**Kick-off: five-axis bridge saw for stone**

Workshops that make worktops, stairs and cladding want one machine, run by one person, that photographs a slab, saws it, mitres it and drills it. We will build a bridge saw with a layout camera, a drilling spindle and a tilting table, to order, about 60 a year. It sells in the middle of the market: cost counts in every part, but not at the expense of a clean joint.

**Work**
- Granite slabs up to 3,200 x 2,000 mm, and up to 100 mm thick when craned on flat (17 kN).
- Straight cuts in any direction; 45° mitres in slabs up to 50 mm.
- Holes through 50 mm.
- The shops own 450 mm blades with a 50 mm bore. The saw spindle must also carry tools up to 15 kg.
- Slabs up to 50 mm arrive on edge. The table must tilt to at least 75° to take them.
- The camera must show the whole slab, with detail down to 1 mm.
- Rapid moves of at least 30 m/min, lengthwise and crosswise.
- Cuts true within 0.5 mm over the slab.

**Site**
- Floor space 6.5 x 5 m with the doors shut, 4.2 m of headroom.
- At most 6 t in all. The shop's crane lifts 2 t, so no single lift may exceed that.
- 380 V three-phase, 50 A; our rating is 29 kW. Water at 3 bar, air at 6 bar.
- Water and abrasive slurry everywhere, every working day.

**Safety**
- The emergency stop must brake the axes and the blade before it cuts their power.

Processes and suppliers are open.

## Design

**Loads that size the machine**

- Flat slab: 3.2 x 2.0 x 0.1 m x 2,700 kg/m³ = 1,730 kg, or 17 kN. A tilted slab of 50 mm weighs half that, 8.5 kN.
- Cutting: 15 kW at 1,450 rpm is 99 N m. At a radius of 225 mm that is 440 N, and the rim runs at 34 m/s.
- Carriage, ram and head: about 850 kg (estimate), hanging some 400 mm ahead of the beam's middle.

**1. The slab lies still and the bridge travels**

A fixed bridge over a travelling table would move 1,730 kg of stone and 600 kg of table. It would also need 2 x 2.2 = 4.4 m of floor before any console. I move the bridge on two side frames.

Concrete side walls 3 x 1.4 x 0.3 m would weigh 3 t each, beyond the crane. Welded frames of 200 x 200 x 5 tube, bolted to the table's base by four ties, keep every lift under about 1 t (estimate).

**2. A deep beam, because sag shows in the cut**

The trucks carry the beam 4,890 mm apart. A 300 x 300 x 8 tube (I = 133 million mm⁴) would sag 0.73 mm under the carriage, which already misses 0.5 mm. A 300 x 600 x 8 tube (686 million mm⁴) sags 0.14 mm. Internal plates keep its section square and lead the load into the trucks.

**3. Screws front to back, a rack along the beam**

- Y: a 40 x 40 ball screw on each side. Its motor stands still on the frame, and one narrow cover closes the track. At 35 m/min it turns at 875 rpm. Fixed at both ends, it may run at 21.9 x 34.5 / 2,712² x 10⁷ = 1,027 rpm.
- X: a screw for 3.86 m of travel would be at least 4.01 m long. The same sum allows 470 rpm, or 19 m/min, which is too slow. A module 2 rack with a 30-tooth pinion and a 10:1 reducer has no such limit.
- Force: Y has 5.8 kN for roughly 1.8 t, X 2.2 kN for 850 kg.

**4. The ram is a channel**

At its lowest, the ram hangs 630 mm below the lower guide blocks, with the blade's edge 655 mm further down. A bare 24 mm plate (0.7 million mm⁴) would bend about 0.6 mm at its foot under 440 N. Two 230 mm webs raise it to about 60 million mm⁴, and the bend falls below 0.01 mm.

Ram and head weigh about 600 kg (estimate), or 5.9 kN. Two gas cylinders carry 3 kN of that. The Z drive is rated at 11.5 kN and would hold the load without them. Its motor has a brake.

**5. Swivel, tilt and a blade on the motor's shaft**

A cast fork hangs under a hollow reducer and holds the water-cooled saw motor in a cradle between its legs.

- Swivel: 440 N at 330 mm is 145 N m, against a rating of 490.
- Tilt: motor, guard and a 15 kg tool pull with about 160 N m, and a vertical cutting force adds 145. That is about 305 against a rated 309.
- Hand of the thread: the blade turns clockwise seen from the front, so the arbor nut is left-handed and the cut tightens it.

Cables and hoses pass through the swivel's bore. They are gripped 1,161 mm apart, so half a turn twists them 155°/m. Torsion-rated types allow 180°/m.

**6. Thick slabs pass under the drill**

The lowered drill reaches 60 mm below the blade, enough for a slab of 50. Its box stands 65 mm above the blade's lowest point, in the way of a 100 mm slab. Fixing the box 55 mm higher would leave the bit only 5 mm below the blade. So the whole unit slides 55 mm on a slotted seat, is lifted by an M12 jack bolt and is clamped by four M12 screws. Four screws at 20 kN and a friction of 0.15 hold 12 kN; the 63 mm air cylinder pushes with at most 1.9 kN at 6 bar.

If the operator only entered the height, a wrong entry could drive the box into a thick slab or a Y track and break it off. So two switches on the drill's bracket see the jack's lug, one when the unit is down and one when it is up. No axis moves unless just one of them is closed, and a slab over 50 mm needs the upper one: once the blade's 12 mm segments are worn, the lowered box hangs only 65 - 2 - 12 = 51 mm above the slats. Each closes about 9 mm before its end, so the unit is still jacked up to its stop. While it is up, the controller keeps Z 25 mm below its top.

**7. The table tilts past its balance**

With a 50 mm slab, lifting begins at about 16 kN m. The cylinders act 187 mm from the hinge, so each pushes with 43 kN, or 86 bar on an 80 mm bore. At every later angle they have more leverage. At about 72° the weight passes over the hinge and pulls, so the cylinders need load-holding valves in both directions. Their pistons land at 85°.

The slats are pine, cheap to replace when sawn into. Under the heaviest slab the 80 x 160 x 5 rims stay under about 20 MPa.

**8. The camera rides on the carriage**

A bent boom holds the camera 2.9 m above the slats. A detail of 1 mm needs at least two pixels. Twenty megapixels over a 3.5 x 2.35 m picture would give about 0.65 mm a pixel, so only one and a half. The camera therefore has 7,000 x 4,700 pixels, or 33 megapixels, and a lens to match: 0.5 mm a pixel. The head hides a strip of the rear edge, so the layout joins two pictures taken with the carriage apart.

**9. Slurry, and stopping**

Pleated bellows close X; a cover with skirts and a strip brush closes Y. An oiler feeds the axis guides and the ball nuts. Chains carry the lines to the bridge, carriage and ram. The stop button makes the drives brake at once; a delayed relay opens the contactors after 3 s.

**Making, at 60 a year**

- Frames, beam, table: sawn tube and laser-cut plate, welded. The rail seats of X, Y and Z are ground after welding, since welding pulls them out of line.
- Fork: sand-cast grey iron. It needs one pattern, and draft on the faces that stay raw.
- Ram cover: vacuum-formed ABS over one male tool, with 3° of draft.
- Round covers: spun. Bearing housings, blade flanges and trunnions: turned.
- Guard, pipes, drill box: stainless steel, as they stand in the spray.
- Bought: rails, screws, reducers, servos, saw motor, cylinders, chains, bellows, switchgear.

**Assembly and service**

1. Set and level the base, then fit cylinders, table and slats.
2. Bolt on the side frames, then tracks, trucks and screws.
3. Lift on the beam; fit rails and rack.
4. Join saddle and ram on the bench and hang them as one unit.
5. Add swivel, fork, saw motor, guard and drill, and lay the head's lines.
6. Close the ram cover, raise the boom, hang cabinet and console, connect the lines and test the stop.

The blade comes off after the guard's front cover, which three screws hold. Saddle and ram come off together, because the screws of the X blocks lie beside the ram.

**Check against the brief**

- Slab 3,200 x 2,000: met. The swivel axis runs 330 mm past each end, 40 past the front edge and 60 past the rear.
- 100 mm thick: met with the drill jacked up. Water pipes led under the guard's skirt would leave only 3 mm for wear when the blade cuts 2 mm into the slats. They pass through notches in the guard's flank instead and hang no lower than its skirt, 105 mm below the spindle; that leaves 225 - 105 - 102 = 18 mm for wear.
- Any direction: met. The head turns ±180°, but an upright blade runs 330 mm beside the swivel axis. If the axis ran only 200 mm past each end, a cut at about 45 to 75° to the long side that ends in a corner would stop up to 330 - 200 = 130 mm short; at 330 mm every angle is covered. Some slanted cuts take two passes, with the head turned half round between them; how well these meet is to be tested. 45° mitre in 50 mm: met with a new blade, 58 mm available. With 2 mm cut into the slats, it is missed once the blade has worn by (58 - 52) / 0.71 = 8 mm of its 12, so the guard's skirt must become shorter.
- Holes through 50 mm: met, 60 mm of bit.
- Blade 450 x 50: met, on a 50 mm arbor and with 258 - 225 = 33 mm to the guard's band. 15 kg tool: to be tested; by the sum above, the tilt drive's continuous rating has almost no reserve. The pull must be worked out again from weighed parts, and the tilt servo enlarged if the sum with the cutting force comes out above the rating.
- Tilt of 75°: met, 85°.
- Whole slab at 1 mm: to be tested. 3,500 / 7,000 = 0.5 mm a pixel puts two pixels on a detail of 1 mm, but two pictures have to be joined.
- 30 m/min: 35 and 40 by calculation, to be tested. The Y and X motors then turn at 2,625 and 2,120 rpm, above the 2,000 rpm of their rated power, so this is for short moves only.
- 0.5 mm: to be tested. Sag takes 0.14 mm, and the beam's twist about 0.14 at the blade.
- Floor and height: met, 6.11 x 4.3 m with the console swung out and the bridge at the rear, and 3.65 m high.
- 6 t, and 2 t a lift: about 4.65 t and 1 t, estimates to be weighed.
- Supply: to be tested. 29 kW is 44 A at unity power factor, but reaches 50 A at 0.88. Water at 3 bar and air at 6 bar: flow to be tested.
- Slurry: seals to be tested over time.
- Stop: provided; braking times to be tested.
- Middle-market cost and 60 a year: processes chosen for it, not costed.

Also still open, to be settled before release:
- The slat screws' heads lie 10 mm deep, but Z can take a new blade 35 mm down. The controller must limit the depth to less than those 10 mm; the model doesn't show this limit yet.
- The operator still enters the slab's thickness. A wrong entry can drive the drill's box into the stone. A sensor that measures the slab's top must be added.
- The upper switch also passes a drill unit left 9 mm short of its stop. With a blade worn by more than 18 - 9 = 9 mm, the box then touches a slab of 100. A longer spacer must make this switch close within 18 - 12 = 6 mm of the stop.

design.py (build123d, millimetres) builds the pieces and their assembly, and ends with product, the parts list, where each made piece names the folder of its shop programs. Its other words: bodies: what moves as one, the first standing still; joins: how the copies of a body hold; joints: a tree, each at 0 in the pose drawn; stops: copies that meet at the end of a range; loops: pins that close a linkage; couples: gears, screws, belts and cables; followers: pushed along until they touch; cables: drawn only; order: each copy with the way it comes from, and how far; show: about six seconds of the product at work; slings: cloth or cord fast to two bodies; bends: pressed aside as the other moves; carries: the load of its use; yearly: how many are made in a year; spec: the ratings, loads, sizes and flows of such a product; drives: what moves each axis; tools: tool points with their payload. Part 1 of 7:

FILE: design.py
"""Five-axis bridge saw for stone, with layout camera, drilling spindle and tilting table."""

import math
from collections import defaultdict
from contextlib import contextmanager
from dataclasses import dataclass, replace
from itertools import accumulate

from build123d import *


RIGHT, LEFT, BACK, FRONT, UP, DOWN = (1, 0, 0), (-1, 0, 0), (0, 1, 0), (0, -1, 0), (0, 0, 1), (0, 0, -1)
BOTH = (-1, 1)
CUT = Mode.SUBTRACT

# ---------------------------------------------------------------- sizes
# Tubes are (width, height, wall). Turned pieces are rows of (diameter, from, to) along their axis.

SHEET = 2
BRACKET_T, STRAP_T = 4, 6
EDGE = 0.8  # lead-in chamfer of turned pieces and bores
GRIND = 0.5  # taken off each ground face
PITCH = {3: 0.5, 4: 0.7, 5: 0.8, 6: 1, 8: 1.25, 10: 1.5, 12: 1.75, 16: 2, 20: 2.5}
CLEARANCE = {3: 3.4, 4: 4.5, 5: 5.5, 6: 6.6, 8: 9, 10: 11, 12: 13.5, 16: 17.5}
COUNTERBORE = {6: 11, 8: 15, 10: 18}
CAP_HEAD = {3: 5.5, 4: 7, 5: 8.5, 6: 10, 8: 13, 10: 16, 12: 18, 16: 24}  # ISO 4762
CAP_KEY = {3: 2.5, 4: 3, 5: 4, 6: 5, 8: 6, 10: 8, 12: 10, 16: 14}
BUTTON_HEAD = {4: (7.6, 2.2, 2.5), 5: (9.5, 2.75, 3), 6: (10.5, 3.3, 4), 8: (14, 4.4, 5)}  # ISO 7380: diameter, height, key
HEXAGON = {4: (7, 2.8, 3.2), 5: (8, 3.5, 4.7), 12: (18, 7.5, 10.8), 16: (24, 10, 14.8), 20: (30, 12.5, 18)}  # ISO 4017, ISO 4032: flats, head, nut
NUT_COLLAR = {4: 5, 5: 6.2, 12: 14.4}  # ISO 10511: height over the nylon ring
CLINCH_NUT = {4: (5.4, 7.9, 2)}  # shank, body, height
RIVET_NUT = (11, 17, 11)  # M8: body, length, thread
WASHER = {6: (6.4, 12, 1.6), 12: (13, 24, 2.5)}  # ISO 7089

BRIDGE_Y, CARRIAGE_X, TILT_Z = 750, 60, 1185
Y_RANGE, X_RANGE, Z_RANGE = (-1220, 880), (-1930 - CARRIAGE_X, 1930 - CARRIAGE_X), (-345, 105)
SWITCH_RUN, OVERRUN, Z_OVERRUN = 5, 20, 10  # from each end of a travel to its limit switch, and to its buffers
DRILL_STROKE, TABLE_TILT = 125, 85

# Side frames
FRAME_X, COLUMN_Y = 2630, (-840, 1340)
FRAME_TUBE = (200, 200, 5)
HALF = FRAME_TUBE[0] / 2
FOOT = (600, 330, 20)
FLARE_TUBE, FLARE_X, FLARE_Z = (200, 140, 5), 280, 295
LIFT_EYE, LIFT_LUG_T, LIFT_LUG_Z, LUG_PAD = (240, 215), 15, (255, 90), (130, 250, 8)
SILL_Z, HEAD_Z, HEAD_Y = 180, 1320, (-930, 1940)
PANEL_W, PANEL_DEPTH, STILE_W, STILE_WALL = 420, 38, 360, 4
PANEL_H = HEAD_Z - SILL_Z - 2 * HALF
WALL_Y = sum(COLUMN_Y) / 2
BAY = PANEL_W + STILE_W
BRACE_TUBE, BRACE_Z = (200, 100, 5), 620
TUBE_END_T = 8
CAPPING = (300, 2890, 15 - GRIND)
CAPPING_Z = HEAD_Z + HALF + CAPPING[2]
PORT_D, LEAD_D = 44, 24  # holes for grommets
DUCT_D, DUCT_Y = 50, -200  # cable way through frames, ties and base
TIE_TUBE, TIE_Y, TIE_Z = (150, 100, 4), (-355, 775), 180
TIE_PLATE = (220, 176, 15)

# Table base and hinges
BASE_HALF, BASE_Y, BASE_Z, BASE_WALL, HINGE_X = 1205, (-870, 970), 200, 6, 1000
BASE_FOOT, BASE_LEG, CAP_T = (360, 280, 20), (180, 160, 8), 5
HINGE_Y, HINGE_Z, KNUCKLE_D = -1090, 215, 220
HINGE_EAR_T, HINGE_LUG_T, HINGE_GAP, HINGE_PAD = 25, 60, 68, (170, 200, 20)
CUPS = (62, 119)  # depths of the left and the right knuckle cover
EAR_FACE = HINGE_GAP / 2 + HINGE_EAR_T
HINGE_BORE, HINGE_LUG_BORE, HINGE_LUG_R = 50, 60, 60
HINGE_PIN = [(HINGE_BORE - 0.08, -EAR_FACE - CUPS[0] + SHEET, EAR_FACE + CUPS[1] - SHEET)]
BUSH_Z = (3, 30.8)  # two to a lug; the room between them is the grease groove
HINGE_BUSH = [(HINGE_LUG_BORE + 0.09, *BUSH_Z)], [(HINGE_BORE + 0.1, *BUSH_Z)]  # pressing closes the bore by 0.09
HINGE_SHIM = (90, 51, 3)  # picked from 1 to 5 thick to suit the welded frames
KEEPER, KEEPER_Y, KEEPER_SLOT = (100, 30, 8), 17, 12  # DIN 15058
REST_POST, REST_PAD = [(78, 0, 50)], (60, 120, 10)  # the table's rear lies on two levelling bolts
LIFT_X, LIFT_FOOT, LIFT_TIP = 725, (-640, 160), (320, 460)  # lifting cylinders
LIFT_LENGTH = math.dist(LIFT_FOOT, LIFT_TIP)
LIFT_TOP = (Vector(LIFT_TIP) - Vector(HINGE_Y, HINGE_Z)).rotate(Axis.Z, TABLE_TILT) + Vector(HINGE_Y, HINGE_Z)
LIFT_RUN = (LIFT_TOP - Vector(LIFT_FOOT)).length - LIFT_LENGTH
LIFT_BORE, LIFT_PISTON_T = (100, 750), 50  # the pistons land on their cushioned heads at the table's full tilt
CLEVIS_REACH, CLEVIS_T, CLEVIS_GAP, CLEVIS_BORE = 115, 15, 48, 35
CLEVIS_PAD = (220, 176, 15)  # spreads a cylinder's 43 kN over the beam's wall
TABLE_SWITCH_AT = (HINGE_X, -200), (LIFT_X, -905)  # one sees a joist when the table is down, one a cylinder when it is up
TABLE_SWITCH_Z, SWITCH_STAND = 372, (90, 12)
CLEVIS_HALF = CLEVIS_GAP / 2 + CLEVIS_T
CLEVIS_PIN = [(44, -CLEVIS_HALF - 8, -CLEVIS_HALF), (34.92, -CLEVIS_HALF, CLEVIS_HALF + 0.8)]

# Table
BED_W, BED_L, TABLE_Z = 3200, 2200, (400, 560)
SLATS, SLAT_W, SLAT_T, SLAT_SINK = 11, 220, 40, 18
RIM_TUBE, RIM_HALF = (80, 160, 5), 1585
JOIST_TUBE, JOIST_X = (80, 120, 8), (450, HINGE_X)
BATTEN_TUBE, BATTENS, BATTEN_PITCH = (60, 40, 4), 7, 255
THRUST_TUBE = (120, 120, 8)
SOCKET_TUBE, SOCKET_X, SOCKET_Z = (120, 90, 6), 720, (392, 542)
SLAB_STOP, SLAB_STOP_L, STOWED_AT = (100, 75, 5), 300, (1400, 725)  # they stand in the sockets while the table tilts, and else lie on the rear ties
STOP_HEAD, STOP_HEAD_L, STOP_FACE_T = (100, 100, 5), 170, 8  # lies on the slats and holds the slab's edge within the blade's reach
STOP_LUG, STOP_LUG_Y = (20, 60, 6), 14  # one on the post and one in the socket, which pass each other only the right way round
JOIST_L = BED_L - 2 * RIM_TUBE[0]

# Size 30 profile rails and flanged blocks
RAIL_W, RAIL_H, RAIL_PITCH = 28, 26, 80
GUIDE_H, BLOCK_W, BLOCK_L, BLOCK_HOLES, BLOCK_FLANGE = 42, 90, 98, (52, 72), 16
Y_RAIL, X_RAIL, Z_RAIL, DRILL_RAIL = 2640, 4800, 1200, 280

# Screw drives of Y and Z, along the screw from the outer face of its bearing plate
BEARING_PLATE_T, BEARING_SINK, BEARING_SHOULDER = 20, 10, 54
SCREW_BEARING, TILT_BEARING = (30, 62, 16), (65, 100, 18)  # 7206; 6013
HOUSING_L, REDUCER_L, REDUCER_PILOT, REDUCER_RATIO = 125, 115, 110, 3
NIP = 0.4  # the flange of a housing or cap stands off its plate, so that its screws clamp the outer rings
SCREW_HOUSING = [(148, NIP, 14), (90, 14, 109), (148, 109, HOUSING_L)], [(62, NIP, 22), (BEARING_SHOULDER, 22, 28), (70, 28, 120), (REDUCER_PILOT, 120, HOUSING_L)]
BEARING_CAP = [(148, NIP, 14), (84, 14, 48)], [(62, NIP, 22), (BEARING_SHOULDER, 22, 42)]
TAIL_SHIM = (42, 30.1, 3)  # DIN 988, picked so that the tail's lock nut draws a Y screw out by 0.1 before it seats
COUPLING_Z = (42, 98)
Y_LEAD, Z_LEAD, NUT_D, NUT_FLANGE = 40, 10, 63, 14  # DIN 69051, size 40
SERVO_L, BRAKE_SERVO_L, TILT_SERVO_L = 140, 168, 160
LARGE_SERVO, SMALL_SERVO = (130, 110, 22, 55), (80, 70, 19, 35)  # flange, spigot, shaft, its length

# Y tracks and trucks
TRACK_Y, TRACK_L, TRACK_W, TRACK_SLOT = 590, 2660, 280, 5
TRACK_TUBE, TRACK_PLATE_T, TRACK_FLANGE_T, RAIL_BED_T = (200, 160, 5), 12, 12 - GRIND, 15 - GRIND
TRACK_OVER = TRACK_L + 2 * BEARING_PLATE_T
RAIL_BED_Z = CAPPING_Z + TRACK_FLANGE_T + TRACK_TUBE[1] + RAIL_BED_T
Y_SCREW_Z, Y_RAIL_X = RAIL_BED_Z + GUIDE_H, 95
Y_COVER, Y_COVER_Z = (320, 50, SHEET), 78  # its underside, above the screw
SKIRT_W, SKIRT_T, SKIRT_DROP, SKIRT_H = 16, 3, 11, (50, 100)  # the inner one ends under the truck, the outer one inside the cover
BRUSH_T, BRUSH_Z = 1.5, (-8, 50)  # closes the slot in which the truck runs
MOTOR_BOX = (166, 400)
TRUCK_L, TRUCK_H, TRUCK_SOLE, TRUCK_X = 400, 85, 22, (45, 165, 205)
Y_BLOCK_Y = (-140, -40, 140)  # two blocks in front, where the head's weight bears
NUT_PLATE_T, BUMPER_X, BUMPER_T = 20, (48, 153), 10
Y_BUFFER, Y_BUFFER_AT = (70, 40), (100, 30)
SWITCH_AT, SWITCH_DOG = (180, 150, 0), (54, 40, 12)
MANIFOLD, OUTLET_PITCH, OIL_WAY_Z = (110, 20, 16), 16, TRUCK_SOLE + 4

# Bridge, about the middle of its beam
BEAM, BEAM_HALF, BEAM_END_T, BEAM_PAD = (300, 600, 8), 2785, 10, (120, 220, 20 - GRIND)  # section
DIAPHRAGMS, DIAPHRAGM_PITCH, DIAPHRAGM_T, PLUG_D = 6, 780, 5, 18  # pushed in from the ends and plug-welded through all four walls
PAD_DIAPHRAGM_SPAN = 100  # a pair stands over each pad and leads its load into the beam's walls; fillet-welded from the open end
BEAM_Z = Y_SCREW_Z + TRUCK_H + BEAM_PAD[2]
STRIP_W, STRIP_T, X_RAIL_Z = 60, 19.5, (1850, 2300)
STRIP_Y = -BEAM[0] / 2 - STRIP_T
MODULE, PINION_TEETH, RACK_TEETH, RACK_SIDE, RACK_X, X_RATIO = 2, 30, 636, 24, -500, 10
PINION_R, RACK_L = MODULE * PINION_TEETH / 2, RACK_TEETH * MODULE * math.pi
BELLOWS = [(150, 2470), (-172, 2470), (-262, 2380), (-262, BEAM_Z + 3)]  # crest of a pleat
PLEATS, PLEAT_DEPTH, BELLOWS_FRAME = 44, 60, 8  # a pleat works between 3 and 100
BUNCH, BUNCH_PITCH = 18, 15
TRAY, TRAY_Y = (150, 20, 3), -270
CHAIN_W, CHAIN_H, CHAIN_R, CHAIN_PITCH = 130, 50, 125, 80
X_LINKS, Y_LINKS, Z_LINKS = (16, 13), (8, 10), (4, 6)  # in the moving and in the resting run
X_CHAIN_AT, Y_CHAIN_AT = (-1440, 250, 2465), (2875, 720, 1513)  # centres of the bends
X_TROUGH, X_TROUGH_X, Y_TROUGH, Y_TROUGH_Y = (200, 40, 3), (-2630, 2430), (240, 40, 3), (-700, 1920)
ANCHOR, ANCHOR_L, ANCHOR_Y = (20, 40, 3), 70, CHAIN_W / 2 + 0.5  # a pair holds each chain's resting end

# Carriage, from the swivel axis in x and the beam's middle in y
SADDLE_X, SADDLE_Z, SLIDE_T, CHEEK_T = (-614, 394), (1790, 2430), 24, 6
SADDLE_BACK = STRIP_Y - GUIDE_H
SADDLE_FRONT = SADDLE_BACK - SLIDE_T
ROOF_Z, ROOF_T, ROOF_FLANGE, CHEEK_TAB_Z = 2415, 10, (12, 30), 1930
X_BLOCK_X, Z_BLOCK_X, Z_BLOCK_Z, Z_PAD = 345, 140, (1850, 2330), (80, 90, 50)
X_DRIVE_AT, X_COVER = (-512, 2158), (192, 284, 290)
X_APRON, X_APRON_DEPTH, X_COVER_FOOT = (-340, 244), 40, 28  # the shallow part of that cover, below and above the motor
NUT_BLOCK, NUT_BLOCK_Z = (150, 80, 80), 2415
Z_SCREW_Y, Z_SCREW_L = SADDLE_FRONT - 41, 800
BALANCE_X, BALANCE_Z, BALANCE_L, BALANCE_ANGLE, BALANCE_W = 358, 2392, 783, (120, 80, 10), 68
BALANCE_PISTON = (420, 445)
BUFFER_D, BUFFER_L = 45, 50  # two at each end of X and of Z
STOP_PLATE, STRIKER, X_STOP_Z = (25, 45, 120), (60, 55, 120), 2030
BLOCK_SWITCH, X_SWITCH_Z, MANIFOLD_Z, SADDLE_PORT_X = (22, 40, 18), 1935, 2140, 110
SWITCH_SPACER = (*BLOCK_SWITCH[:2], 35)  # brings a Z switch out to the ram's dogs, and parts the two that see the drill's height
Z_STOP_X, Z_STOP_Z, Z_STOP_REACH, Z_DOG = 242, (2200, 2240), 88, (60, 54, 40)  # the lower and the upper face of a stop block
Z_DOG_Z = [z + s * (BUFFER_L + Z_OVERRUN + Z_DOG[2] / 2) - travel for z, s, travel in zip(Z_STOP_Z, BOTH, Z_RANGE[::-1])]
MAST = (180, 40, 3), 490
BOOM_AT, BOOM_SWING, BOOM_TUBE, BOOM_R, BOOM_FOOT = (-503, -150), -4, (45, 45, 3), 200, (130, 250, 10)
BOOM_KNEE, BOOM_RISE, BOOM_SLANT, BOOM_REACH = 265, 1090, 45, 1150
STAY_TUBE, STAY_Y, STAY_Z = (35, 35, 2), 140, 1015
HOOD, HOOD_H, HOOD_R, HOOD_Z = (180, 180, 2), 176, 20, 1047

# Ram
RAM_W, RAM_Z, Z_RAIL_Z, RAM_DUCT_Z = 610, (1565, 2950), 2200, 2835
RAM_BACK = SADDLE_FRONT - Z_PAD[2] - GUIDE_H
RAM_FRONT = RAM_BACK - SLIDE_T
RAM_TOP, RAM_TOP_BACK = RAM_Z[1] + BEARING_PLATE_T, Z_SCREW_Y + 80
Z_CHAIN_AT = (185, RAM_TOP_BACK - 45 + CHAIN_R, RAM_TOP + Z_LINKS[0] * CHAIN_PITCH + 5)
SWIVEL_Y, SWIVEL_BORE, RAM_FOOT_Z, RAM_FOOT_T, SWIVEL_SEAT = -500, 190, 1594, 25, 240
WEB_X, WEB_T, WEB_DEPTH, WEB_TOP = 210, 8, 230, 2760  # two webs make the plate a deep channel
RAM_FACE_Z, RAM_FACE_T = (1980, 2300), 5  # closes the channel to a box above the swivel's motor
LOOM_BRACKET_X, LOOM_BRACKET_Z, LOOM_BRACKET_T = (-95, -155), 2730, 20  # the head's lines hang from it along the swivel axis, free to twist down to the neck
LOOM_BOW = 20  # their slack makes them leave it at this angle
LUG_TUBE, LUG_Z, LUG_CAP_T = (90, 70, 5), (2040, 2228), 10
BALANCE_Y = RAM_FRONT + LUG_TUBE[1] / 2
COVER_Y, COVER_Z, COVER_WALL, COVER_DRAFT = -360, 2795, 3.2, 3  # the rim; where the crown begins; what is left of 6 mm sheet
COVER_HALF, COVER_FLAT, COVER_SIDE, COVER_DEPTH = 275, 183, 250, 330
COVER_STRIP = (6, 50, 1100)
NAME_PLATE, NAME_PLATE_Z = (310, 224, 1), 2667
Z_COVER, Z_COVER_H, Z_COVER_R = (160, 160), 416, 18

# Head, from where the swivel and tilt axes cross
FORK_HALF, FORK_TOP, FORK_WALL, FORK_R = 190, 350, 32, 135
FORK_NOSE, FORK_CREASE, NOSE_CHIN, NOSE_LAP, CAST_DRAFT = -228, 228, (-180, 96), 30, 1.1
FORK_BORE, DRUM_PILOT, TILT_SEAT, LEAD_HOLE, LEAD_AT = 140, 130, (92, 24), 50, (-40, 272)
NECK = [(FORK_BORE - 0.05, -6, 0), (212, 0, 27)], [(70, -6, 23), (160, 23, 27)]
LOOM_GLAND, GLAND_SWELL = (NECK[1][0][0], 20), 0.4  # one grips the lines on the ram and one in the neck, each swollen tight in its bore
SWIVEL_LINES = {  # diameter, and x and y in the swivel's bore
    "saw": (16, 0, 22), "blade water": (14, 8, -22), "drill": (9, 22, -8), "laser": (5, -14, -22), "drill water": (8, -2, -2),
    "coolant 0": (8, -18, 16), "coolant 1": (8, 18, 16), "air 0": (6, 12, 4), "air 1": (6, 22, 4), "tilt 0": (9, -22, -8), "tilt 1": (6, -22, 2),
    "drill height": (5, 21, -20),
}
SWIVEL_HUB = [(159.95, -36, -9), (176, -9, 31), (80, 31, 69), (189.6, 69, 83), (80, 83, 106)]
SWIVEL_MOTOR_AT, SWIVEL_RATIO, TILT_RATIO = (115, 0, 106), 100, 161
DRUM_L, TILT_FLANGE, TILT_MOTOR_Z = 85, 43, 60
TILT_SEAL, TILT_SEAL_Z = (105, 130), (8, 20)  # DIN 3760
TILT_DRUM = [(DRUM_PILOT - 0.05, -6, 0), (268, 0, DRUM_L)], [(114, -6, TILT_SEAL_Z[0]), (TILT_SEAL[1], *TILT_SEAL_Z), (184, TILT_SEAL_Z[1], DRUM_L)]
TILT_HUB = [(150, -30, -12), (170, -12, 20)]
TILT_CAN, TILT_CAN_BEVEL, CAN_RING_T = (280, 214), 45, 12
CRADLE_HALF, CRADLE_T, CRADLE_L, TRUNNION_PILOT = 140, 20, 260, 32
TRUNNION_L = FORK_HALF + DRUM_L + TILT_HUB[0][1] - CRADLE_HALF
DRIVE_TRUNNION = [(TRUNNION_PILOT - 0.04, -6, 0), (TILT_SEAL[0], 0, TRUNNION_L), (TRUNNION_PILOT - 0.04, TRUNNION_L, TRUNNION_L + 6)]
IDLE_TRUNNION = [(TRUNNION_PILOT - 0.04, -6, 0), (88, 0, 25), (74, 25, 28), (65.02, 28, 46)]  # its bearing floats 2 each way
TRUNNION_CAP = [(99.9, -2, 0), (138, 0, 10)], [(90, -2, 2)]
SPINDLE_DROP, MOTOR_FACE, SAW_MOTOR = 50, -286, (200, 476)
MOTOR_SEAT, MOTOR_PLATE_T = SAW_MOTOR[0] / 2 - SPINDLE_DROP, CRADLE_T - GRIND

# Blade and guard, along the spindle from the motor's face
BLADE_D, BLADE_T, BLADE_Z, ARBOR_D, SEGMENTS = 450, 3, 42.5, 50, 32
INNER_FLANGE = [(80, 14, 30), (148, 30, BLADE_Z)], [(ARBOR_D, 14, BLADE_Z - 1), (110, BLADE_Z - 1, BLADE_Z)]
OUTER_FLANGE = [(148, 45.5, 58), (110, 58, 66)], [(110, 45.5, 46.5), (ARBOR_D, 46.5, 66)]
ARBOR_NUT, ARBOR_NUT_EDGE, ARBOR_NUT_DEPTH = [(128, 66, 100)], 4, 25
ARBOR_THREAD, ARBOR_THREAD_Z = (30, 2), (62, 88)  # left-hand: the blade turns clockwise from the front, which tightens the nut and throws the slurry at the flap
KEY, KEY_Z, KEYWAY_TO = (14, 9, 25), 28, 28.8  # DIN 6885
GUARD_R, GUARD_SKIRT, GUARD_Z, GUARD_POST_R = 260, 105, (4, 82), 242
GUARD_POSTS = (-GUARD_POST_R, -20), (0, GUARD_POST_R), (GUARD_POST_R, -20)
FLAP_Y, FLAP_T = (-264, -60), 10
PIPE, PIPE_R, PIPE_TOP, PIPE_END, PIPE_THREAD = (14, 2.5), 30, 120, 70, 1.5
PIPE_X, PIPE_Y, PIPE_Z, PIPE_EAR = GUARD_R + 24, PIPE[0] / 2 - GUARD_SKIRT, GUARD_Z[1] + SHEET / 2, (-30, 20)
PIPE_OFFSETS = (22, 13)  # of its run and its mouth from the blade's middle; the run clears a slab of 50 in a mitre
REAR_PIPE_TOP, VALVE_BRANCH = 60, (8, 28)  # a second pipe wets the blade's back
LASER_AT = (-294, -85, GUARD_Z[0])

# Drilling unit
DRILL_X, DRILL_BOX, DRILL_Z = 420, 232, (-210, 94)
DRILL_Y, DRILL_FRONT, DRILL_PLATE_T = -30, -230, 12
OUTRIGGER, OUTRIGGER_Z, OUTRIGGER_END = (100, 100, 5), 145, 455
DRILL_RISE = -SPINDLE_DROP - GUARD_SKIRT - DRILL_Z[0]  # for thick slabs the whole unit is jacked up to the guard's skirt
DRILL_SEAT_W, DRILL_SEAT_Y, DRILL_SEAT_Z = 150, DRILL_Y + DRILL_PLATE_T, (-90, 185)  # the plate on which it slides
DRILL_CLAMP_Z, GUIDE_SLOT, SLOT_SPARE = (-60, 20), 10.1, 1  # rows of its clamp screws and guide pins; the slots run on below them
JACK_LUG, JACK_AT = (40, 74, 15), (10, 24)  # lies on the outrigger at drilling height
OUTRIGGER_Y, OUTRIGGER_TOP = DRILL_SEAT_Y + DRILL_PLATE_T + OUTRIGGER[0] / 2, OUTRIGGER_Z + OUTRIGGER[1] / 2
DRILL_SLIDE, DRILL_SLIDE_Z, DRILL_RAIL_Z = (140, 100, 30), 12, -60
COLLET_Z, BIT_REACH = (135, 162), 60  # the bit goes through a slab of 50
AIR_BARREL, AIR_PORT_Z = (78, 78, 250), 25  # ISO 15552, bore 63: a port in each end cap, this far from its end
DRILL_ROD_Y = DRILL_Y - GUIDE_H - DRILL_SLIDE[2] / 2
JET, JET_R, JET_PATH = (10, 1.5), 20, [(-95, 20, 20), (-95, 20, -269), (-76, 5, -300)]  # from the shelf, aimed at the lowered bit
DRILL_DOOR, DRILL_BACK = (184, 264), DRILL_Y + DRILL_PLATE_T + 4

# Console, from the middle of its upper front edge, and its arm
CONSOLE_AT, CONSOLE_W, CONSOLE_D = (2310, -1930, 1575), 510, 120  # it swivels clear of the head's reach
CONSOLE_FACE = [(CONSOLE_D, 0), (0, 0), (0, -433), (-100, -598), (-100, -622)]
LEAF, LEAF_PIN_Z, DOOR_SWING = (18.5, 52), 7, 177
DOOR_RIM, DOOR_SEAL = (16, 5), (10, 31)  # the seal is squeezed to 27
SPINE_T, LAMP_BOSS = 8, (40, 10)
SCREEN, SCREEN_Z, KEY_TRAY, DOOR_LIP = (408, 316), -203, -200, 28
COMPUTER = (440, 356, 45)  # behind the window, with a display of 376 x 301
BUTTON_PITCH, BUTTON_ROWS, BUTTON_D = 74, (60, 135), 22
HANDLE_X, HANDLE_Z, HANDLE_L = 232, -212, 340
ARM_TUBE, ARM_Z, POST_AT, POST_FOOT = (70, 70, 4), 1985, (2865, -850, 1400), (150, 12)
POST_DUCT_Z, POST_SHELF_T, ARM_GUSSET_T = 1500, 15, 6
COLLAR, COLLAR_BORE, CONSOLE_SWING = [(108, 0, 12), (52, 12, 18), (64, 18, 23)], 40, 150  # the swivel coupling from which the console hangs
PIVOT, PIVOT_SPIGOT, PIVOT_GROOVE = [(100, 12.1, 26)], 50, (37, 45, 18)  # the groove ends the swing
PIVOT_PLAY = 0.3  # each side of its spigot, in the tube's raw bore
DROP_AT = (CONSOLE_AT[0], CONSOLE_AT[1] + CONSOLE_D / 2)
ARM_L = math.dist(POST_AT[:2], DROP_AT)

# Cabinet: x along the frame, y up, z away from the frame
CABINET, CABINET_AT, WALL_BAR, WALL_BAR_X, WALL_BAR_Y = (1000, 760, 360), (-380, 970), (50, 15), (-490, 1780), 320
BACKPLATE, BACKPLATE_GAP, SPACER = (940, 700, 5), 15, (22, 4)
EARTH_BOSS = (18, 12)
BACKPLATE_Z = SHEET + BACKPLATE_GAP + BACKPLATE[2]
ENTRY, ENTRY_Z, FAN = (220, 60), 290, 224
SWITCHGEAR = {  # width, height, depth, places on the backplate
    "Servo drive": (70, 190, 180, [(-370 + 85 * k, 190) for k in range(6)]),
    "Saw inverter": (200, 320, 190, [(340, 125)]),
    "Drill inverter": (100, 170, 150, [(350, -190)]),
    "Contactor": (75, 125, 120, [(220, -190), (120, -190)]),
    "Circuit breaker": (75, 130, 80, [(20, -190)]),
    "Safety relay": (45, 100, 115, [(-70, -190)]),
    "Power supply": (65, 125, 115, [(-160, -190)]),
    "Isolator": (80, 110, 90, [(-300, -210)]),
    "Branch breakers": (90, 324, 90, [(145, 125)]),
    "Control fuses": (54, 80, 70, [(-180, -20)]),
    "Terminal strip": (180, 60, 50, [(-20, 0)]),
    "Input module": (70, 110, 75, [(-410, -200)]),
}
BOARD, BOARD_HOLES, BOARD_AT, STANDOFF = (150, 90, 1.6), (140, 80), (-320, -30), 12
TERMINAL_X, TERMINAL_Y = range(-50, 51, 20), 36  # on the board
POWER_PACK_X, CHILLER_X, VALVES_X = 800, 1300, 1680


# ---------------------------------------------------------------- frames of the units
def frame(origin, z_dir=UP, x_dir=RIGHT):
    return Plane(origin, x_dir, z_dir).location


SIDES = [Pos(s * FRAME_X, 0, 0) for s in BOTH]
INWARD = [Rot(0, 0, 0), Rot(0, 0, 180)]
TRACKS = [side * Pos(0, TRACK_Y, RAIL_BED_Z) * turn for side, turn in zip(SIDES, INWARD)]
TRUCKS = [side * Pos(0, BRIDGE_Y, Y_SCREW_Z) * turn for side, turn in zip(SIDES, INWARD)]
Y_DRIVES = [side * frame((0, TRACK_Y - TRACK_OVER / 2, Y_SCREW_Z), FRONT) for side in SIDES]
Y_TAILS = [side * frame((0, TRACK_Y + TRACK_OVER / 2, Y_SCREW_Z), BACK, LEFT) for side in SIDES]
MOTOR_BOX_TABS = [Pos(0, -70) * turn * Pos((MOTOR_BOX[0] - Z_COVER[0]) / 2, 0) for turn in INWARD]
Y_RAIL_SEAT = frame((Y_RAIL_X, 0, 0), UP, BACK)
Y_BLOCKS = [[frame((Y_RAIL_X, -s * y, -GUIDE_H), UP, BACK) for y in Y_BLOCK_Y] for s in BOTH]  # under the left and the right truck
TRUCK_MANIFOLD = frame((Y_RAIL_X, 0, TRUCK_SOLE), UP, BACK)
HINGES = [frame((s * HINGE_X, HINGE_Y, HINGE_Z), RIGHT, BACK) for s in BOTH]
TABLE_SWITCHES = [frame((*at, TABLE_SWITCH_Z), FRONT, UP) for at in TABLE_SWITCH_AT]
BRIDGE = Pos(0, BRIDGE_Y, 0)
OILER = frame((BEAM_END_T, -30, 1905), RIGHT, BACK)
CARRIAGE = Pos(CARRIAGE_X, BRIDGE_Y, 0)
X_BLOCKS = [frame((s * X_BLOCK_X, STRIP_Y, z), FRONT) for s in BOTH for z in X_RAIL_Z]
X_DRIVE = frame((X_DRIVE_AT[0], SADDLE_FRONT, X_DRIVE_AT[1]), FRONT)
Z_BLOCKS = [frame((s * Z_BLOCK_X, RAM_BACK, z), BACK, UP) for s in BOTH for z in Z_BLOCK_Z]
Z_RAILS = [frame((s * Z_BLOCK_X, RAM_BACK, Z_RAIL_Z), BACK, UP) for s in BOTH]
Z_DOGS = [Pos(s * Z_STOP_X, RAM_BACK, z) for s in BOTH for z in Z_DOG_Z]
Z_STOPS = [Pos(s * Z_STOP_X, SADDLE_FRONT) for s in BOTH]
STRIKER_SEAT = Pos(0, SADDLE_BACK, X_STOP_Z)
CHEEK_TABS = [frame((x + s * Z_COVER[0] / 2, SADDLE_BACK, CHEEK_TAB_Z), BACK, (-s, 0, 0)) for s, x in zip(BOTH, SADDLE_X)]
X_SWITCH = frame((0, SADDLE_BACK, X_SWITCH_Z), BACK, LEFT)
Z_SWITCHES = [frame((Z_STOP_X - (Z_DOG[0] + BLOCK_SWITCH[0]) / 2 - 3, SADDLE_FRONT, z + s * (BUFFER_L + Z_OVERRUN - SWITCH_RUN - BLOCK_SWITCH[1] / 2)), FRONT) for s, z in zip(BOTH, Z_STOP_Z)]
X_MANIFOLD, Z_MANIFOLD = frame((0, SADDLE_BACK, MANIFOLD_Z), BACK, LEFT), frame((0, SADDLE_FRONT, MANIFOLD_Z), FRONT)
Z_NUT = Pos(0, Z_SCREW_Y, NUT_BLOCK_Z)
Z_DRIVE = frame((0, Z_SCREW_Y, RAM_TOP), UP, LEFT)
BALANCERS = [Pos(s * BALANCE_X, BALANCE_Y, BALANCE_Z) for s in BOTH]
X_CHAIN, Y_CHAIN, Z_CHAIN = Pos(X_CHAIN_AT), frame(Y_CHAIN_AT, UP, FRONT), frame(Z_CHAIN_AT, FRONT, DOWN)
X_TROUGH_SEAT = BRIDGE * Pos(sum(X_TROUGH_X) / 2, (BEAM[0] + X_TROUGH[0]) / 2, X_CHAIN_AT[2] - CHAIN_R - CHAIN_H / 2 - X_TROUGH[2])
Y_TROUGH_SEAT = frame((FRAME_X + HALF + Y_TROUGH[0] / 2, sum(Y_TROUGH_Y) / 2, Y_CHAIN_AT[2] - CHAIN_R - CHAIN_H / 2 - Y_TROUGH[2]), UP, BACK)
MAST_SEAT = CARRIAGE * frame((Z_CHAIN_AT[0], Z_CHAIN_AT[1] + CHAIN_R - CHAIN_H / 2 - 1, ROOF_Z + MAST[1] / 2), FRONT, UP)
X_ANCHORS, Y_ANCHORS, Z_ANCHORS = (
    [chain * frame((links[1] * CHAIN_PITCH - ANCHOR_L / 2, 0, floor - CHAIN_R), way) * turn * Pos(0, ANCHOR_Y) for turn in INWARD]
    for chain, links, floor, way in ((CARRIAGE * X_CHAIN, X_LINKS, -CHAIN_H / 2, UP), (BRIDGE * Y_CHAIN, Y_LINKS, -CHAIN_H / 2, UP), (CARRIAGE * Z_CHAIN, Z_LINKS, CHAIN_H / 2 + 1, DOWN))
)
BOOM = Pos(*BOOM_AT, ROOF_Z + BOOM_FOOT[2]) * Rot(0, 0, BOOM_SWING)
CAMERA_HOOD = Pos(0, -BOOM_REACH - HOOD[1] / 2, HOOD_Z)
X_PORT, SHELF_PORT = frame((60, X_COVER[1] / 2, 100), BACK), Pos(-80, -55)
BOOM_PORT, HOOD_PORT = frame((BOOM_TUBE[0] / 2, 0, 60), RIGHT, BACK), frame((0, HOOD[1] / 2 - HOOD[2], BOOM_RISE - HOOD_Z), FRONT)
COVER = frame((0, COVER_Y, COVER_Z), FRONT)
COVER_STRIPS = [Pos(0, -620, 0) * turn * Pos(COVER_HALF, 0, 0) * Rot(0, -COVER_DRAFT, 0) * Pos(-COVER_WALL, 0, 0) for turn in INWARD]
BADGE = Pos(0, NAME_PLATE_Z - COVER_Z, COVER_DEPTH)
SWIVEL = Pos(0, SWIVEL_Y, RAM_FOOT_Z)
HEAD = CARRIAGE * Pos(0, SWIVEL_Y, TILT_Z)
RAM_GLAND, NECK_GLAND = CARRIAGE * Pos(0, SWIVEL_Y, LOOM_BRACKET_Z), HEAD * Pos(0, 0, FORK_TOP + NECK[1][0][1] + LOOM_GLAND[1])
LEFT_LEG, RIGHT_LEG = frame((-FORK_HALF, 0, 0), LEFT, FRONT), frame((FORK_HALF, 0, 0), RIGHT, BACK)
TILT_DRIVE = LEFT_LEG * Pos(0, 0, DRUM_L)
CRADLE_CHEEKS = [frame((-CRADLE_HALF, 0, 0), LEFT, FRONT), frame((CRADLE_HALF, 0, 0), RIGHT, BACK)]
SPINDLE = frame((0, MOTOR_FACE, -SPINDLE_DROP), FRONT)
DRILL_GUIDE = frame((0, DRILL_Y, DRILL_RAIL_Z), FRONT, UP)
DRILL_SWITCHES = frame((JACK_AT[0], DRILL_Y + JACK_LUG[1] + 3 + BLOCK_SWITCH[0] / 2, OUTRIGGER_TOP), UP, BACK)  # a stack behind the jack's lug
DRILL_HINGES = [frame((DRILL_DOOR[0] / 2, DRILL_FRONT, z), FRONT, LEFT) for z in (-160, 14)]
CONSOLE = Pos(CONSOLE_AT)
DESK_FALL = Vector(0, *CONSOLE_FACE[3]) - Vector(0, *CONSOLE_FACE[2])
DESK = frame((0, *CONSOLE_FACE[2]), DESK_FALL.cross(Vector(RIGHT)))
BUTTONS = [((k - 2.5) * BUTTON_PITCH, -row) for row in BUTTON_ROWS for k in range(6)]
HANDLES = [frame((s * HANDLE_X, 0, HANDLE_Z), FRONT) for s in BOTH]
CONSOLE_CATCHES = [frame((s * CONSOLE_W / 2, CONSOLE_D + 0.5, z), (s, 0, 0), BACK) for s in BOTH for z in (-45, -400)]
ARM = frame(POST_AT, UP, Vector(*DROP_AT) - Vector(*POST_AT[:2]))
COLLAR_SEAT = Pos(0, CONSOLE_D / 2) * Rot(*ARM.orientation)
POST_PORT = frame((-ARM_TUBE[0] / 2, 0, POST_DUCT_Z - ARM_Z), LEFT, BACK)
LAMP_SEAT = Pos(ARM_L - 10, 0, ARM_TUBE[1] / 2)
WALL = frame((FRAME_X + HALF + WALL_BAR[1], *CABINET_AT), RIGHT, BACK)
CABINET_CATCHES = [frame((s * CABINET[0] / 2, y, CABINET[2] + 0.5), (s, 0, 0), UP) for s in BOTH for y in (-260, 260)]
FANS = [Pos(300, -220, DOOR_LIP), Pos(-300, 220, DOOR_LIP)]
ISOLATOR = Pos(*SWITCHGEAR["Isolator"][3][0], DOOR_LIP)
CASE_EARTH, DOOR_EARTH = frame((SHEET - CABINET[0] / 2, -60, 280), RIGHT, BACK), frame((-420, -60, DOOR_LIP - SHEET), DOWN)
FRAME_EARTH = frame((FRAME_X + HALF, TIE_Y[0] - 100, SILL_Z), RIGHT, BACK)


# ---------------------------------------------------------------- screw patterns
@dataclass(frozen=True)
class Bolts:
    """A pattern of screws. The points lie where the thread begins; the heads sit grip further along way."""

    d: int
    length: int
    grip: float
    way: tuple
    points: list
    kind: str = "Screw"
    fine: float = 0  # the pitch, if not coarse

    def at(self, *places):
        way = (places[0] * Pos(self.way)).position - places[0].position
        return replace(self, way=tuple(round(v, 6) for v in way), points=[(place * Pos(p)).position for place in places for p in self.points])

    def seats(self, lift=0):
        return [Plane(Vector(p) + Vector(self.way) * lift, z_dir=self.way).location for p in self.points]


def grid(xs, ys, zs):
    """All points of these coordinates; each is a number or a row of numbers."""
    xs, ys, zs = (v if isinstance(v, (tuple, list)) else (v,) for v in (xs, ys, zs))
    return [(x, y, z) for x in xs for y in ys for z in zs]


def pair(span, middle=0):
    return middle - span / 2, middle + span / 2


def polar(r, angle):
    return r * math.cos(math.radians(angle)), r * math.sin(math.radians(angle))


def ring(d, count, z=0, first=0):
    return [(*polar(d / 2, first + 360 * k / count), z) for k in range(count)]


def row(count, pitch):
    return [(k - (count - 1) / 2) * pitch for k in range(count)]


def buttons(*pattern):
    return Bolts(*pattern, kind="Button screw")


def dowels(way, points):
    """ISO 2338 pins, which stand half in each piece; the points lie in the joint."""
    return Bolts(10, 24, 12, way, points, "Dowel")


def rail_bolts(length):
    return Bolts(8, 25, 14, UP, grid(row((length - 40) // RAIL_PITCH + 1, RAIL_PITCH), 0, 0))


def block_bolts(length=35, grip=TRUCK_SOLE):
    return Bolts(10, length, grip, UP, grid(pair(BLOCK_HOLES[0]), pair(BLOCK_HOLES[1]), GUIDE_H))


def chain_bolts(links):
    return Bolts(6, 12, STRAP_T, DOWN, grid(links[0] * CHAIN_PITCH - 35, pair(80), CHAIN_R - CHAIN_H / 2))


def switchgear_bolts(name):
    return Bolts(5, 10, 4, UP, grid(0, pair(SWITCHGEAR[name][1] + 24), 0))


def bellows_bolts(x, way, grip=CHEEK_T):
    return Bolts(5, 12 if grip == CHEEK_T else 25, grip, way, grid(x, -250, (1830, 1980)) + grid(x, (-60, 120), 2448))


FOOT_JACKS = Bolts(16, 40, 20, UP, grid(pair(540), pair(270), FOOT[2]) + [(0, -135, FOOT[2])], "Bolt")
BASE_JACKS = Bolts(16, 40, 20, UP, grid(pair(290), -110, BASE_FOOT[2]), "Bolt")
TUBE_CAP_BOLTS = buttons(6, 10, SHEET, UP, grid(pair(150), pair(150), TUBE_END_T))
TIE_BOLTS = Bolts(12, 25, TIE_PLATE[2] - 3, UP, grid(row(3, 70), pair(140), 0))
CUP_BOLTS = [buttons(8, 16, SHEET, way, [(0, 0, z)]) for way, z in zip((DOWN, UP), HINGE_PIN[0][1:])]
KEEPER_BOLTS = Bolts(10, 25, KEEPER[2], UP, grid(pair(70), KEEPER_Y + KEEPER[1] / 2, 0))
CLEVIS_BOLT = Bolts(8, 20, BRACKET_T, UP, [(0, 0, CLEVIS_PIN[1][2])])
REST_BOLT = Bolts(20, 60, TABLE_Z[0] - REST_PAD[2] - HEXAGON[20][1] - BASE_Z - HALF - REST_POST[0][2], UP, [(0, 0, REST_POST[0][2])], "Bolt")
NIPPLE_STUD = Bolts(8, 8, 0, LEFT, [(-HINGE_LUG_R, 0, 0)])
SLAT_X = row(SLATS, (BED_W - SLAT_W) / (SLATS - 1))
SLAT_Y = row(3, (BED_L - RIM_TUBE[0]) / 2)
SLAT_BOLT = Bolts(8, 40, SLAT_T - SLAT_SINK, UP, [(0, 0, 0)])
TRACK_BOLTS = Bolts(12, 25, TRACK_FLANGE_T, UP, grid(pair(244), (-1230, -1120, 0, 1120, 1230), 0))
TRACK_END_BOLTS = Bolts(12, 30, TRACK_PLATE_T, DOWN, grid(pair(244), (-175, -95), -BEARING_PLATE_T))
Y_COVER_BOLTS = buttons(6, 16, SHEET, BACK, grid(pair(250), Y_COVER_Z, -BEARING_PLATE_T / 2))
MOTOR_BOX_BOLTS = buttons(6, 16, 2 * SHEET, BACK, grid(pair(100), Y_COVER_Z, -BEARING_PLATE_T / 2))
BUFFER_STUDS = Bolts(8, 10, 0, DOWN, grid(pair(2 * Y_BUFFER_AT[0]), Y_BUFFER_AT[1], -BEARING_PLATE_T))
STOP_STUDS = replace(BUFFER_STUDS, way=LEFT, points=grid(0, -BUFFER_D / 2 - 1, pair(60)))
Z_STOP_STUDS = [replace(BUFFER_STUDS, way=way, points=[(0, BUFFER_D / 2 + 1 - Z_STOP_REACH, z)]) for way, z in zip((DOWN, UP), Z_STOP_Z)]
Z_STOP_BOLTS = Bolts(12, 45, SLIDE_T, BACK, grid(pair(32), 0, sum(Z_STOP_Z) / 2))
STRIKER_BOLTS = Bolts(10, 40, SLIDE_T, FRONT, grid(pair(36), 0, pair(80)))
X_BLOCK_BOLTS = block_bolts(25, SLIDE_T - 11).at(*X_BLOCKS)  # their heads are sunk
Z_BLOCK_BOLTS = block_bolts(90, Z_PAD[2] + SLIDE_T).at(*Z_BLOCKS)
ROOF_BOLTS = Bolts(10, 25, ROOF_FLANGE[0], BACK, grid(row(7, 150), SADDLE_BACK, ROOF_Z - 20)).at(Pos(sum(SADDLE_X) / 2, 0))
BLOCK_SWITCH_BOLTS = Bolts(4, 25, BLOCK_SWITCH[2], UP, grid(pair(11), 0, 0))
Z_SWITCH_BOLTS = replace(BLOCK_SWITCH_BOLTS, length=60, grip=BLOCK_SWITCH[2] + SWITCH_SPACER[2])
DRILL_SWITCH_BOLTS = replace(BLOCK_SWITCH_BOLTS, length=80, grip=2 * BLOCK_SWITCH[2] + SWITCH_SPACER[2])
HOUSING_BOLTS = Bolts(8, 30, 14, UP, ring(130, 4))
REDUCER_BOLTS = Bolts(8, 25, 12, UP, ring(130, 4, first=45))
SERVO_BOLTS = Bolts(8, 25, 12, UP, ring(145, 4, first=45))
TILT_SERVO_BOLTS = Bolts(6, 20, 10, UP, ring(90, 4, first=45))
NUT_BOLTS = Bolts(8, 30, NUT_FLANGE, UP, [(*polar(39, a), 0) for a in (-45, 0, 45, 135, 180, 225)])
BUMPER_BOLTS = Bolts(10, 25, BUMPER_T, FRONT, grid(pair(80, Y_BUFFER_AT[0]), 0, TRUCK_SOLE / 2))
NUT_PLATE_BOLTS = replace(BUMPER_BOLTS, length=45, grip=NUT_PLATE_T + BUMPER_T)
MANIFOLD_BOLTS = Bolts(5, 25, MANIFOLD[2], UP, grid(pair(96), 0, 0))
BRIDGE_BOLTS = Bolts(12, 100, TRUCK_H, DOWN, grid(0, row(6, 36), 0))
TRUCK_TOP = Pos(sum(TRUCK_X[1:]) / 2, 0, TRUCK_H)
SWITCH_BOLTS = Bolts(5, 16, 6, DOWN, grid(0, pair(62), 0))
RACK_BOLTS = Bolts(6, 30, 17, UP, grid(row(32, 125), 14, 0))
OILER_BOLTS = Bolts(6, 12, 4, UP, grid(pair(190, 30), 0, 0))
ANCHOR_BOLTS = Bolts(5, 16, ANCHOR[2] + X_TROUGH[2], UP, grid(pair(40), 12, -X_TROUGH[2]))
X_COVER_BOLTS = buttons(5, 12, SHEET, UP, grid(pair(120), (X_APRON[0] - 16, X_APRON[1] + 16), 0))
NUT_BLOCK_BOLTS = Bolts(12, 45, SLIDE_T, BACK, grid(pair(116), SADDLE_FRONT - Z_SCREW_Y, (-66, -42)))
BALANCE_SEAT_BOLTS = Bolts(10, 25, BALANCE_ANGLE[2], FRONT, grid(pair(32), SADDLE_FRONT - BALANCE_Y, -28))
BALANCE_BOLTS = Bolts(6, 20, 10, UP, grid(pair(48), pair(48), 0))
BOOM_BOLTS = Bolts(10, 20, BOOM_FOOT[2], UP, grid(pair(96), (-20, 170), -BOOM_FOOT[2]))
CAMERA_BOLTS = buttons(4, 8, SHEET, UP, grid(pair(40), pair(40), 0))
Z_DOG_BOLTS = Bolts(10, 40, SLIDE_T, FRONT, grid(pair(24), 0, 0))
RAM_TOP_BOLTS = Bolts(12, 45, BEARING_PLATE_T, UP, grid((-270, -135, 135, 270), RAM_FRONT + SLIDE_T / 2, RAM_Z[1]))
TAB_BOLT = Bolts(6, 12, BRACKET_T, UP, [(Z_COVER[0] / 2 + 18, 0, 0)])
COVER_BOLTS = buttons(6, 12, COVER_WALL + WASHER[6][2], RIGHT, grid(0, row(4, 340), 22))
BADGE_BOLTS = buttons(4, 10, NAME_PLATE[2] + COVER_WALL, UP, grid(pair(NAME_PLATE[0] - 20), pair(NAME_PLATE[1] - 20), -COVER_WALL))
SWIVEL_CASE_BOLTS = Bolts(8, 30, 15, DOWN, ring(212, 8, first=22.5))
SWIVEL_HUB_BOLTS = Bolts(10, 45, 29, DOWN, ring(110, 8))
NECK_BOLTS = Bolts(10, 35, 16, UP, ring(186, 8, first=22.5))
NECK_DOWEL, SWIVEL_HUB_DOWEL = dowels(UP, ring(186, 1)), dowels(UP, ring(110, 1, first=22.5))
NOSE_BOLTS = [buttons(5, 12, SHEET, (s, 0, 0), grid(s * FORK_HALF, NOSE_LAP / 2 - FORK_R, (180, 325))) for s in BOTH]
DRUM_BOLTS = Bolts(10, 130, DRUM_L + 28, UP, ring(220, 8, first=22.5))
CAN_RING_BOLTS = Bolts(6, 20, CAN_RING_T, UP, ring(170, 4, first=45))
CAN_BOLTS = [buttons(5, 12, SHEET + 0.2, RIGHT, [(TILT_CAN[0] / 2 - SHEET - 0.2, 0, CAN_RING_T / 2)]).at(Rot(0, 0, a)) for a in (30, 150, 270)]

DRIVE_TRUNNION_BOLTS = Bolts(12, 140, CRADLE_T + TRUNNION_L, DOWN, ring(62, 6, TRUNNION_L))
IDLE_TRUNNION_BOLTS = Bolts(12, 35, CRADLE_T, DOWN, ring(62, 6))
TRUNNION_DOWEL = dowels(UP, ring(84, 1, first=90))
TRUNNION_CAP_BOLTS = Bolts(6, 20, 10, UP, ring(120, 4, first=45))
SAW_MOTOR_BOLTS = Bolts(12, 40, MOTOR_PLATE_T, UP, grid(pair(140), pair(190), MOTOR_SEAT))
SAW_MOTOR_DOWELS = dowels(UP, grid(0, pair(220), MOTOR_SEAT))
GUARD_BOLTS = Bolts(8, 20, GUARD_Z[0], UP, grid(pair(144), pair(144), 0))
GUARD_COVER_BOLT = buttons(6, 16, SHEET, UP, [(0, 0, GUARD_Z[1])])
FLAP_BOLTS = buttons(4, 16, FLAP_T + SHEET, LEFT, grid(-GUARD_R, FLAP_Y[1] - 15, pair(44, sum(GUARD_Z) / 2)))
LASER_BOLTS = Bolts(4, 8, 4, UP, grid(-28, pair(16, -2), 0))
OUTRIGGER_BOLTS = Bolts(10, 30, DRILL_PLATE_T, RIGHT, grid(FORK_HALF, pair(144, OUTRIGGER_Y), pair(80, OUTRIGGER_Z)))
DRILL_CLAMP_BOLTS = Bolts(12, 30, DRILL_PLATE_T + WASHER[12][2], BACK, grid(pair(100), DRILL_SEAT_Y, DRILL_CLAMP_Z))
DRILL_PINS = dowels(BACK, grid(0, DRILL_SEAT_Y, DRILL_CLAMP_Z))
DRILL_JACK = Bolts(12, 90, 90 - JACK_LUG[2], UP, [(*JACK_AT, OUTRIGGER_TOP + JACK_LUG[2])], "Bolt")
DRILL_MOTOR_BOLTS = Bolts(8, 25, 10, UP, grid(pair(116), pair(76), 0))
AIR_CYLINDER_BOLTS = Bolts(8, 25, DRILL_PLATE_T, DOWN, grid(pair(56.5), pair(56.5), 0))  # ISO 15552, bore 63
AIR_ROD_STUD = Bolts(16, 20, 0, BACK, [(0, DRILL_SLIDE[1] / 2, -DRILL_SLIDE[2] / 2)], fine=1.5)
DRILL_HOOD_BOLTS = [buttons(5, 12, SHEET, (s, 0, 0), grid(s * (DRILL_BOX / 2 - SHEET), DRILL_Y + DRILL_PLATE_T / 2, (-185, 50))) for s in BOTH]
LEAF_BOLTS = [buttons(4, 10, 5, UP, grid(s * 11, pair(32), 0)) for s in BOTH]
SCREEN_BOLTS = buttons(4, 8, SHEET, UP, grid(row(3, 190), pair(COMPUTER[1] - 16), -SHEET))
HANDLE_BOLTS = Bolts(5, 12, SHEET, DOWN, grid(0, pair(HANDLE_L), 0))
COLLAR_BOLTS = Bolts(6, 20, SHEET + SPINE_T, DOWN, ring(76, 4, first=45))
PIVOT_BOLTS = [buttons(8, 16, ARM_TUBE[2] + PIVOT_PLAY, (0, s, 0), grid(pair(40), s * (ARM_TUBE[1] / 2 - ARM_TUBE[2] - PIVOT_PLAY), PIVOT[0][2] + PIVOT_SPIGOT / 2)) for s in BOTH]
POST_BOLTS = Bolts(10, 30, POST_FOOT[1], UP, ring(116, 4))
LAMP_STUD = Bolts(10, 12, 0, UP, [(0, 0, LAMP_BOSS[1])])
EARTH_BOLT = Bolts(6, 10, WASHER[6][2], UP, [(0, 0, EARTH_BOSS[1])])
CABINET_BOLTS = Bolts(10, 35, BACKPLATE_Z, UP, grid(pair(880), pair(2 * WALL_BAR_Y), 0))
WALL_UNIT_BOLTS = Bolts(10, 16, 4, UP, grid(pair(340), pair(2 * WALL_BAR_Y), 0))
VALVE_BOLTS = Bolts(6, 12, 4, UP, grid(pair(130), 0, 0))
BOARD_BOLTS = Bolts(3, 6, BOARD[2], UP, grid(row(3, BOARD_HOLES[0] / 2), pair(BOARD_HOLES[1]), 0))
ENTRY_BOLTS = buttons(4, 10, 5, UP, grid(pair(ENTRY[0] + 20), 0, 0))
FAN_BOLTS = buttons(4, 10, 5, UP, grid(pair(FAN + 16), pair(FAN + 16), 0))
ISOLATOR_BOLTS = buttons(4, 10, 5, UP, grid(pair(72), 0, 0))


# ---------------------------------------------------------------- features
def plan(z=0):
    """Sketch plane with x and y; it extrudes upward."""
    return Plane.XY.offset(z)


def front(y=0):
    """Sketch plane with x and z; it extrudes toward the front."""
    return Plane.XZ.offset(-y)


def flank(x=0):
    """Sketch plane with y and z; it extrudes to the right."""
    return Plane.YZ.offset(x)


def block(xs, ys, zs, mode=Mode.ADD):
    with Locations((min(xs), min(ys), min(zs))):
        Box(*(abs(b - a) for a, b in (xs, ys, zs)), align=Align.MIN, mode=mode)


def pad(plane, w, h, depth, r=0, at=((0, 0),), mode=Mode.ADD):
    with BuildSketch(plane) as s:
        with Locations(*[tuple(p)[:2] for p in at]):
            RectangleRounded(w, h, r) if r else Rectangle(w, h)
    extrude(s.sketch, depth, dir=plane.z_dir, mode=mode)


def boss(plane, d, depth, at=((0, 0),), mode=Mode.ADD):
    with BuildSketch(plane) as s:
        with Locations(*[tuple(p)[:2] for p in at]):
            Circle(d / 2)
    extrude(s.sketch, depth, dir=plane.z_dir, mode=mode)


def hole(plane, d, depth, at=((0, 0),)):
    boss(plane, d, depth, at, CUT)


def hexagon(plane, flats, depth, mode=Mode.ADD):
    with BuildSketch(plane) as s:
        RegularPolygon(flats / 2, 6, major_radius=False)
    extrude(s.sketch, depth, dir=plane.z_dir, mode=mode)


def outline(plane, corners):
    """A polygon; a corner with a third number is rounded by that radius."""
    with BuildSketch(plane) as s:
        Polygon(*[c[:2] for c in corners], align=None)
        for u, v, r in (c for c in corners if len(c) > 2):
            fillet(s.vertices().sort_by_distance((u, v, 0))[0], r)
    return s.sketch


def prism(plane, corners, depth, mode=Mode.ADD):
    extrude(outline(plane, corners), depth, dir=plane.z_dir, mode=mode)


def eye(plane, r, corners, depth, mode=Mode.ADD):
    """A plate through the corners, counterclockwise, closed by tangents and an arc about the plane's origin."""
    start, end = (math.degrees(math.atan2(c[1], c[0]) + s * math.acos(r / math.hypot(*c[:2]))) for c, s in ((corners[-1], 1), (corners[0], -1)))
    with BuildSketch(plane) as s:
        with BuildLine():
            Polyline(polar(r, end), *[c[:2] for c in corners], polar(r, start))
            ThreePointArc(polar(r, start), polar(r, start + (end - start) % 360 / 2), polar(r, end))
        make_face()
        for u, v, corner_r in (c for c in corners if len(c) > 2):
            fillet(s.vertices().sort_by_distance((u, v, 0))[0], corner_r)
    extrude(s.sketch, depth, dir=plane.z_dir, mode=mode)


def beside(line, gap):
    """The polyline that runs gap to the left of this one."""
    points = [Vector(*p[:2]) for p in line]
    normals = [Vector(UP).cross(b - a).normalized() for a, b in zip(points, points[1:])]
    sides = zip(points, normals[:1] + normals, normals + normals[-1:])
    return [tuple(p + (m + n) * (gap / (1 + m.dot(n))))[:2] for p, m, n in sides]


def strip(line, t):
    """Section of a bent sheet that lies to the left of the line. A third number is that bend's inner radius, else t."""
    near, far = [p[:2] for p in line], beside(line, t)
    for k in range(1, len(line) - 1):
        a, b, c = (Vector(*p[:2]) for p in line[k - 1 : k + 2])
        r, left = line[k][2] if len(line[k]) > 2 else t, (b - a).cross(c - b).Z > 0
        near[k], far[k] = (*near[k], r + t * left), (*far[k], r + t * (not left))
    return near + far[::-1]


def folded(plane, line, t, length):
    prism(plane, strip(line, t), length)


def pan(w, h, lip):
    """A door with four flanges, whose edges stand on z = 0."""
    for plane, across, length in ((front(h / 2 - 3 * SHEET), w, h), (flank(3 * SHEET - w / 2), h, w)):
        folded(plane, [(across / 2, 0), (across / 2, lip), (-across / 2, lip), (-across / 2, 0)], SHEET, length - 6 * SHEET)
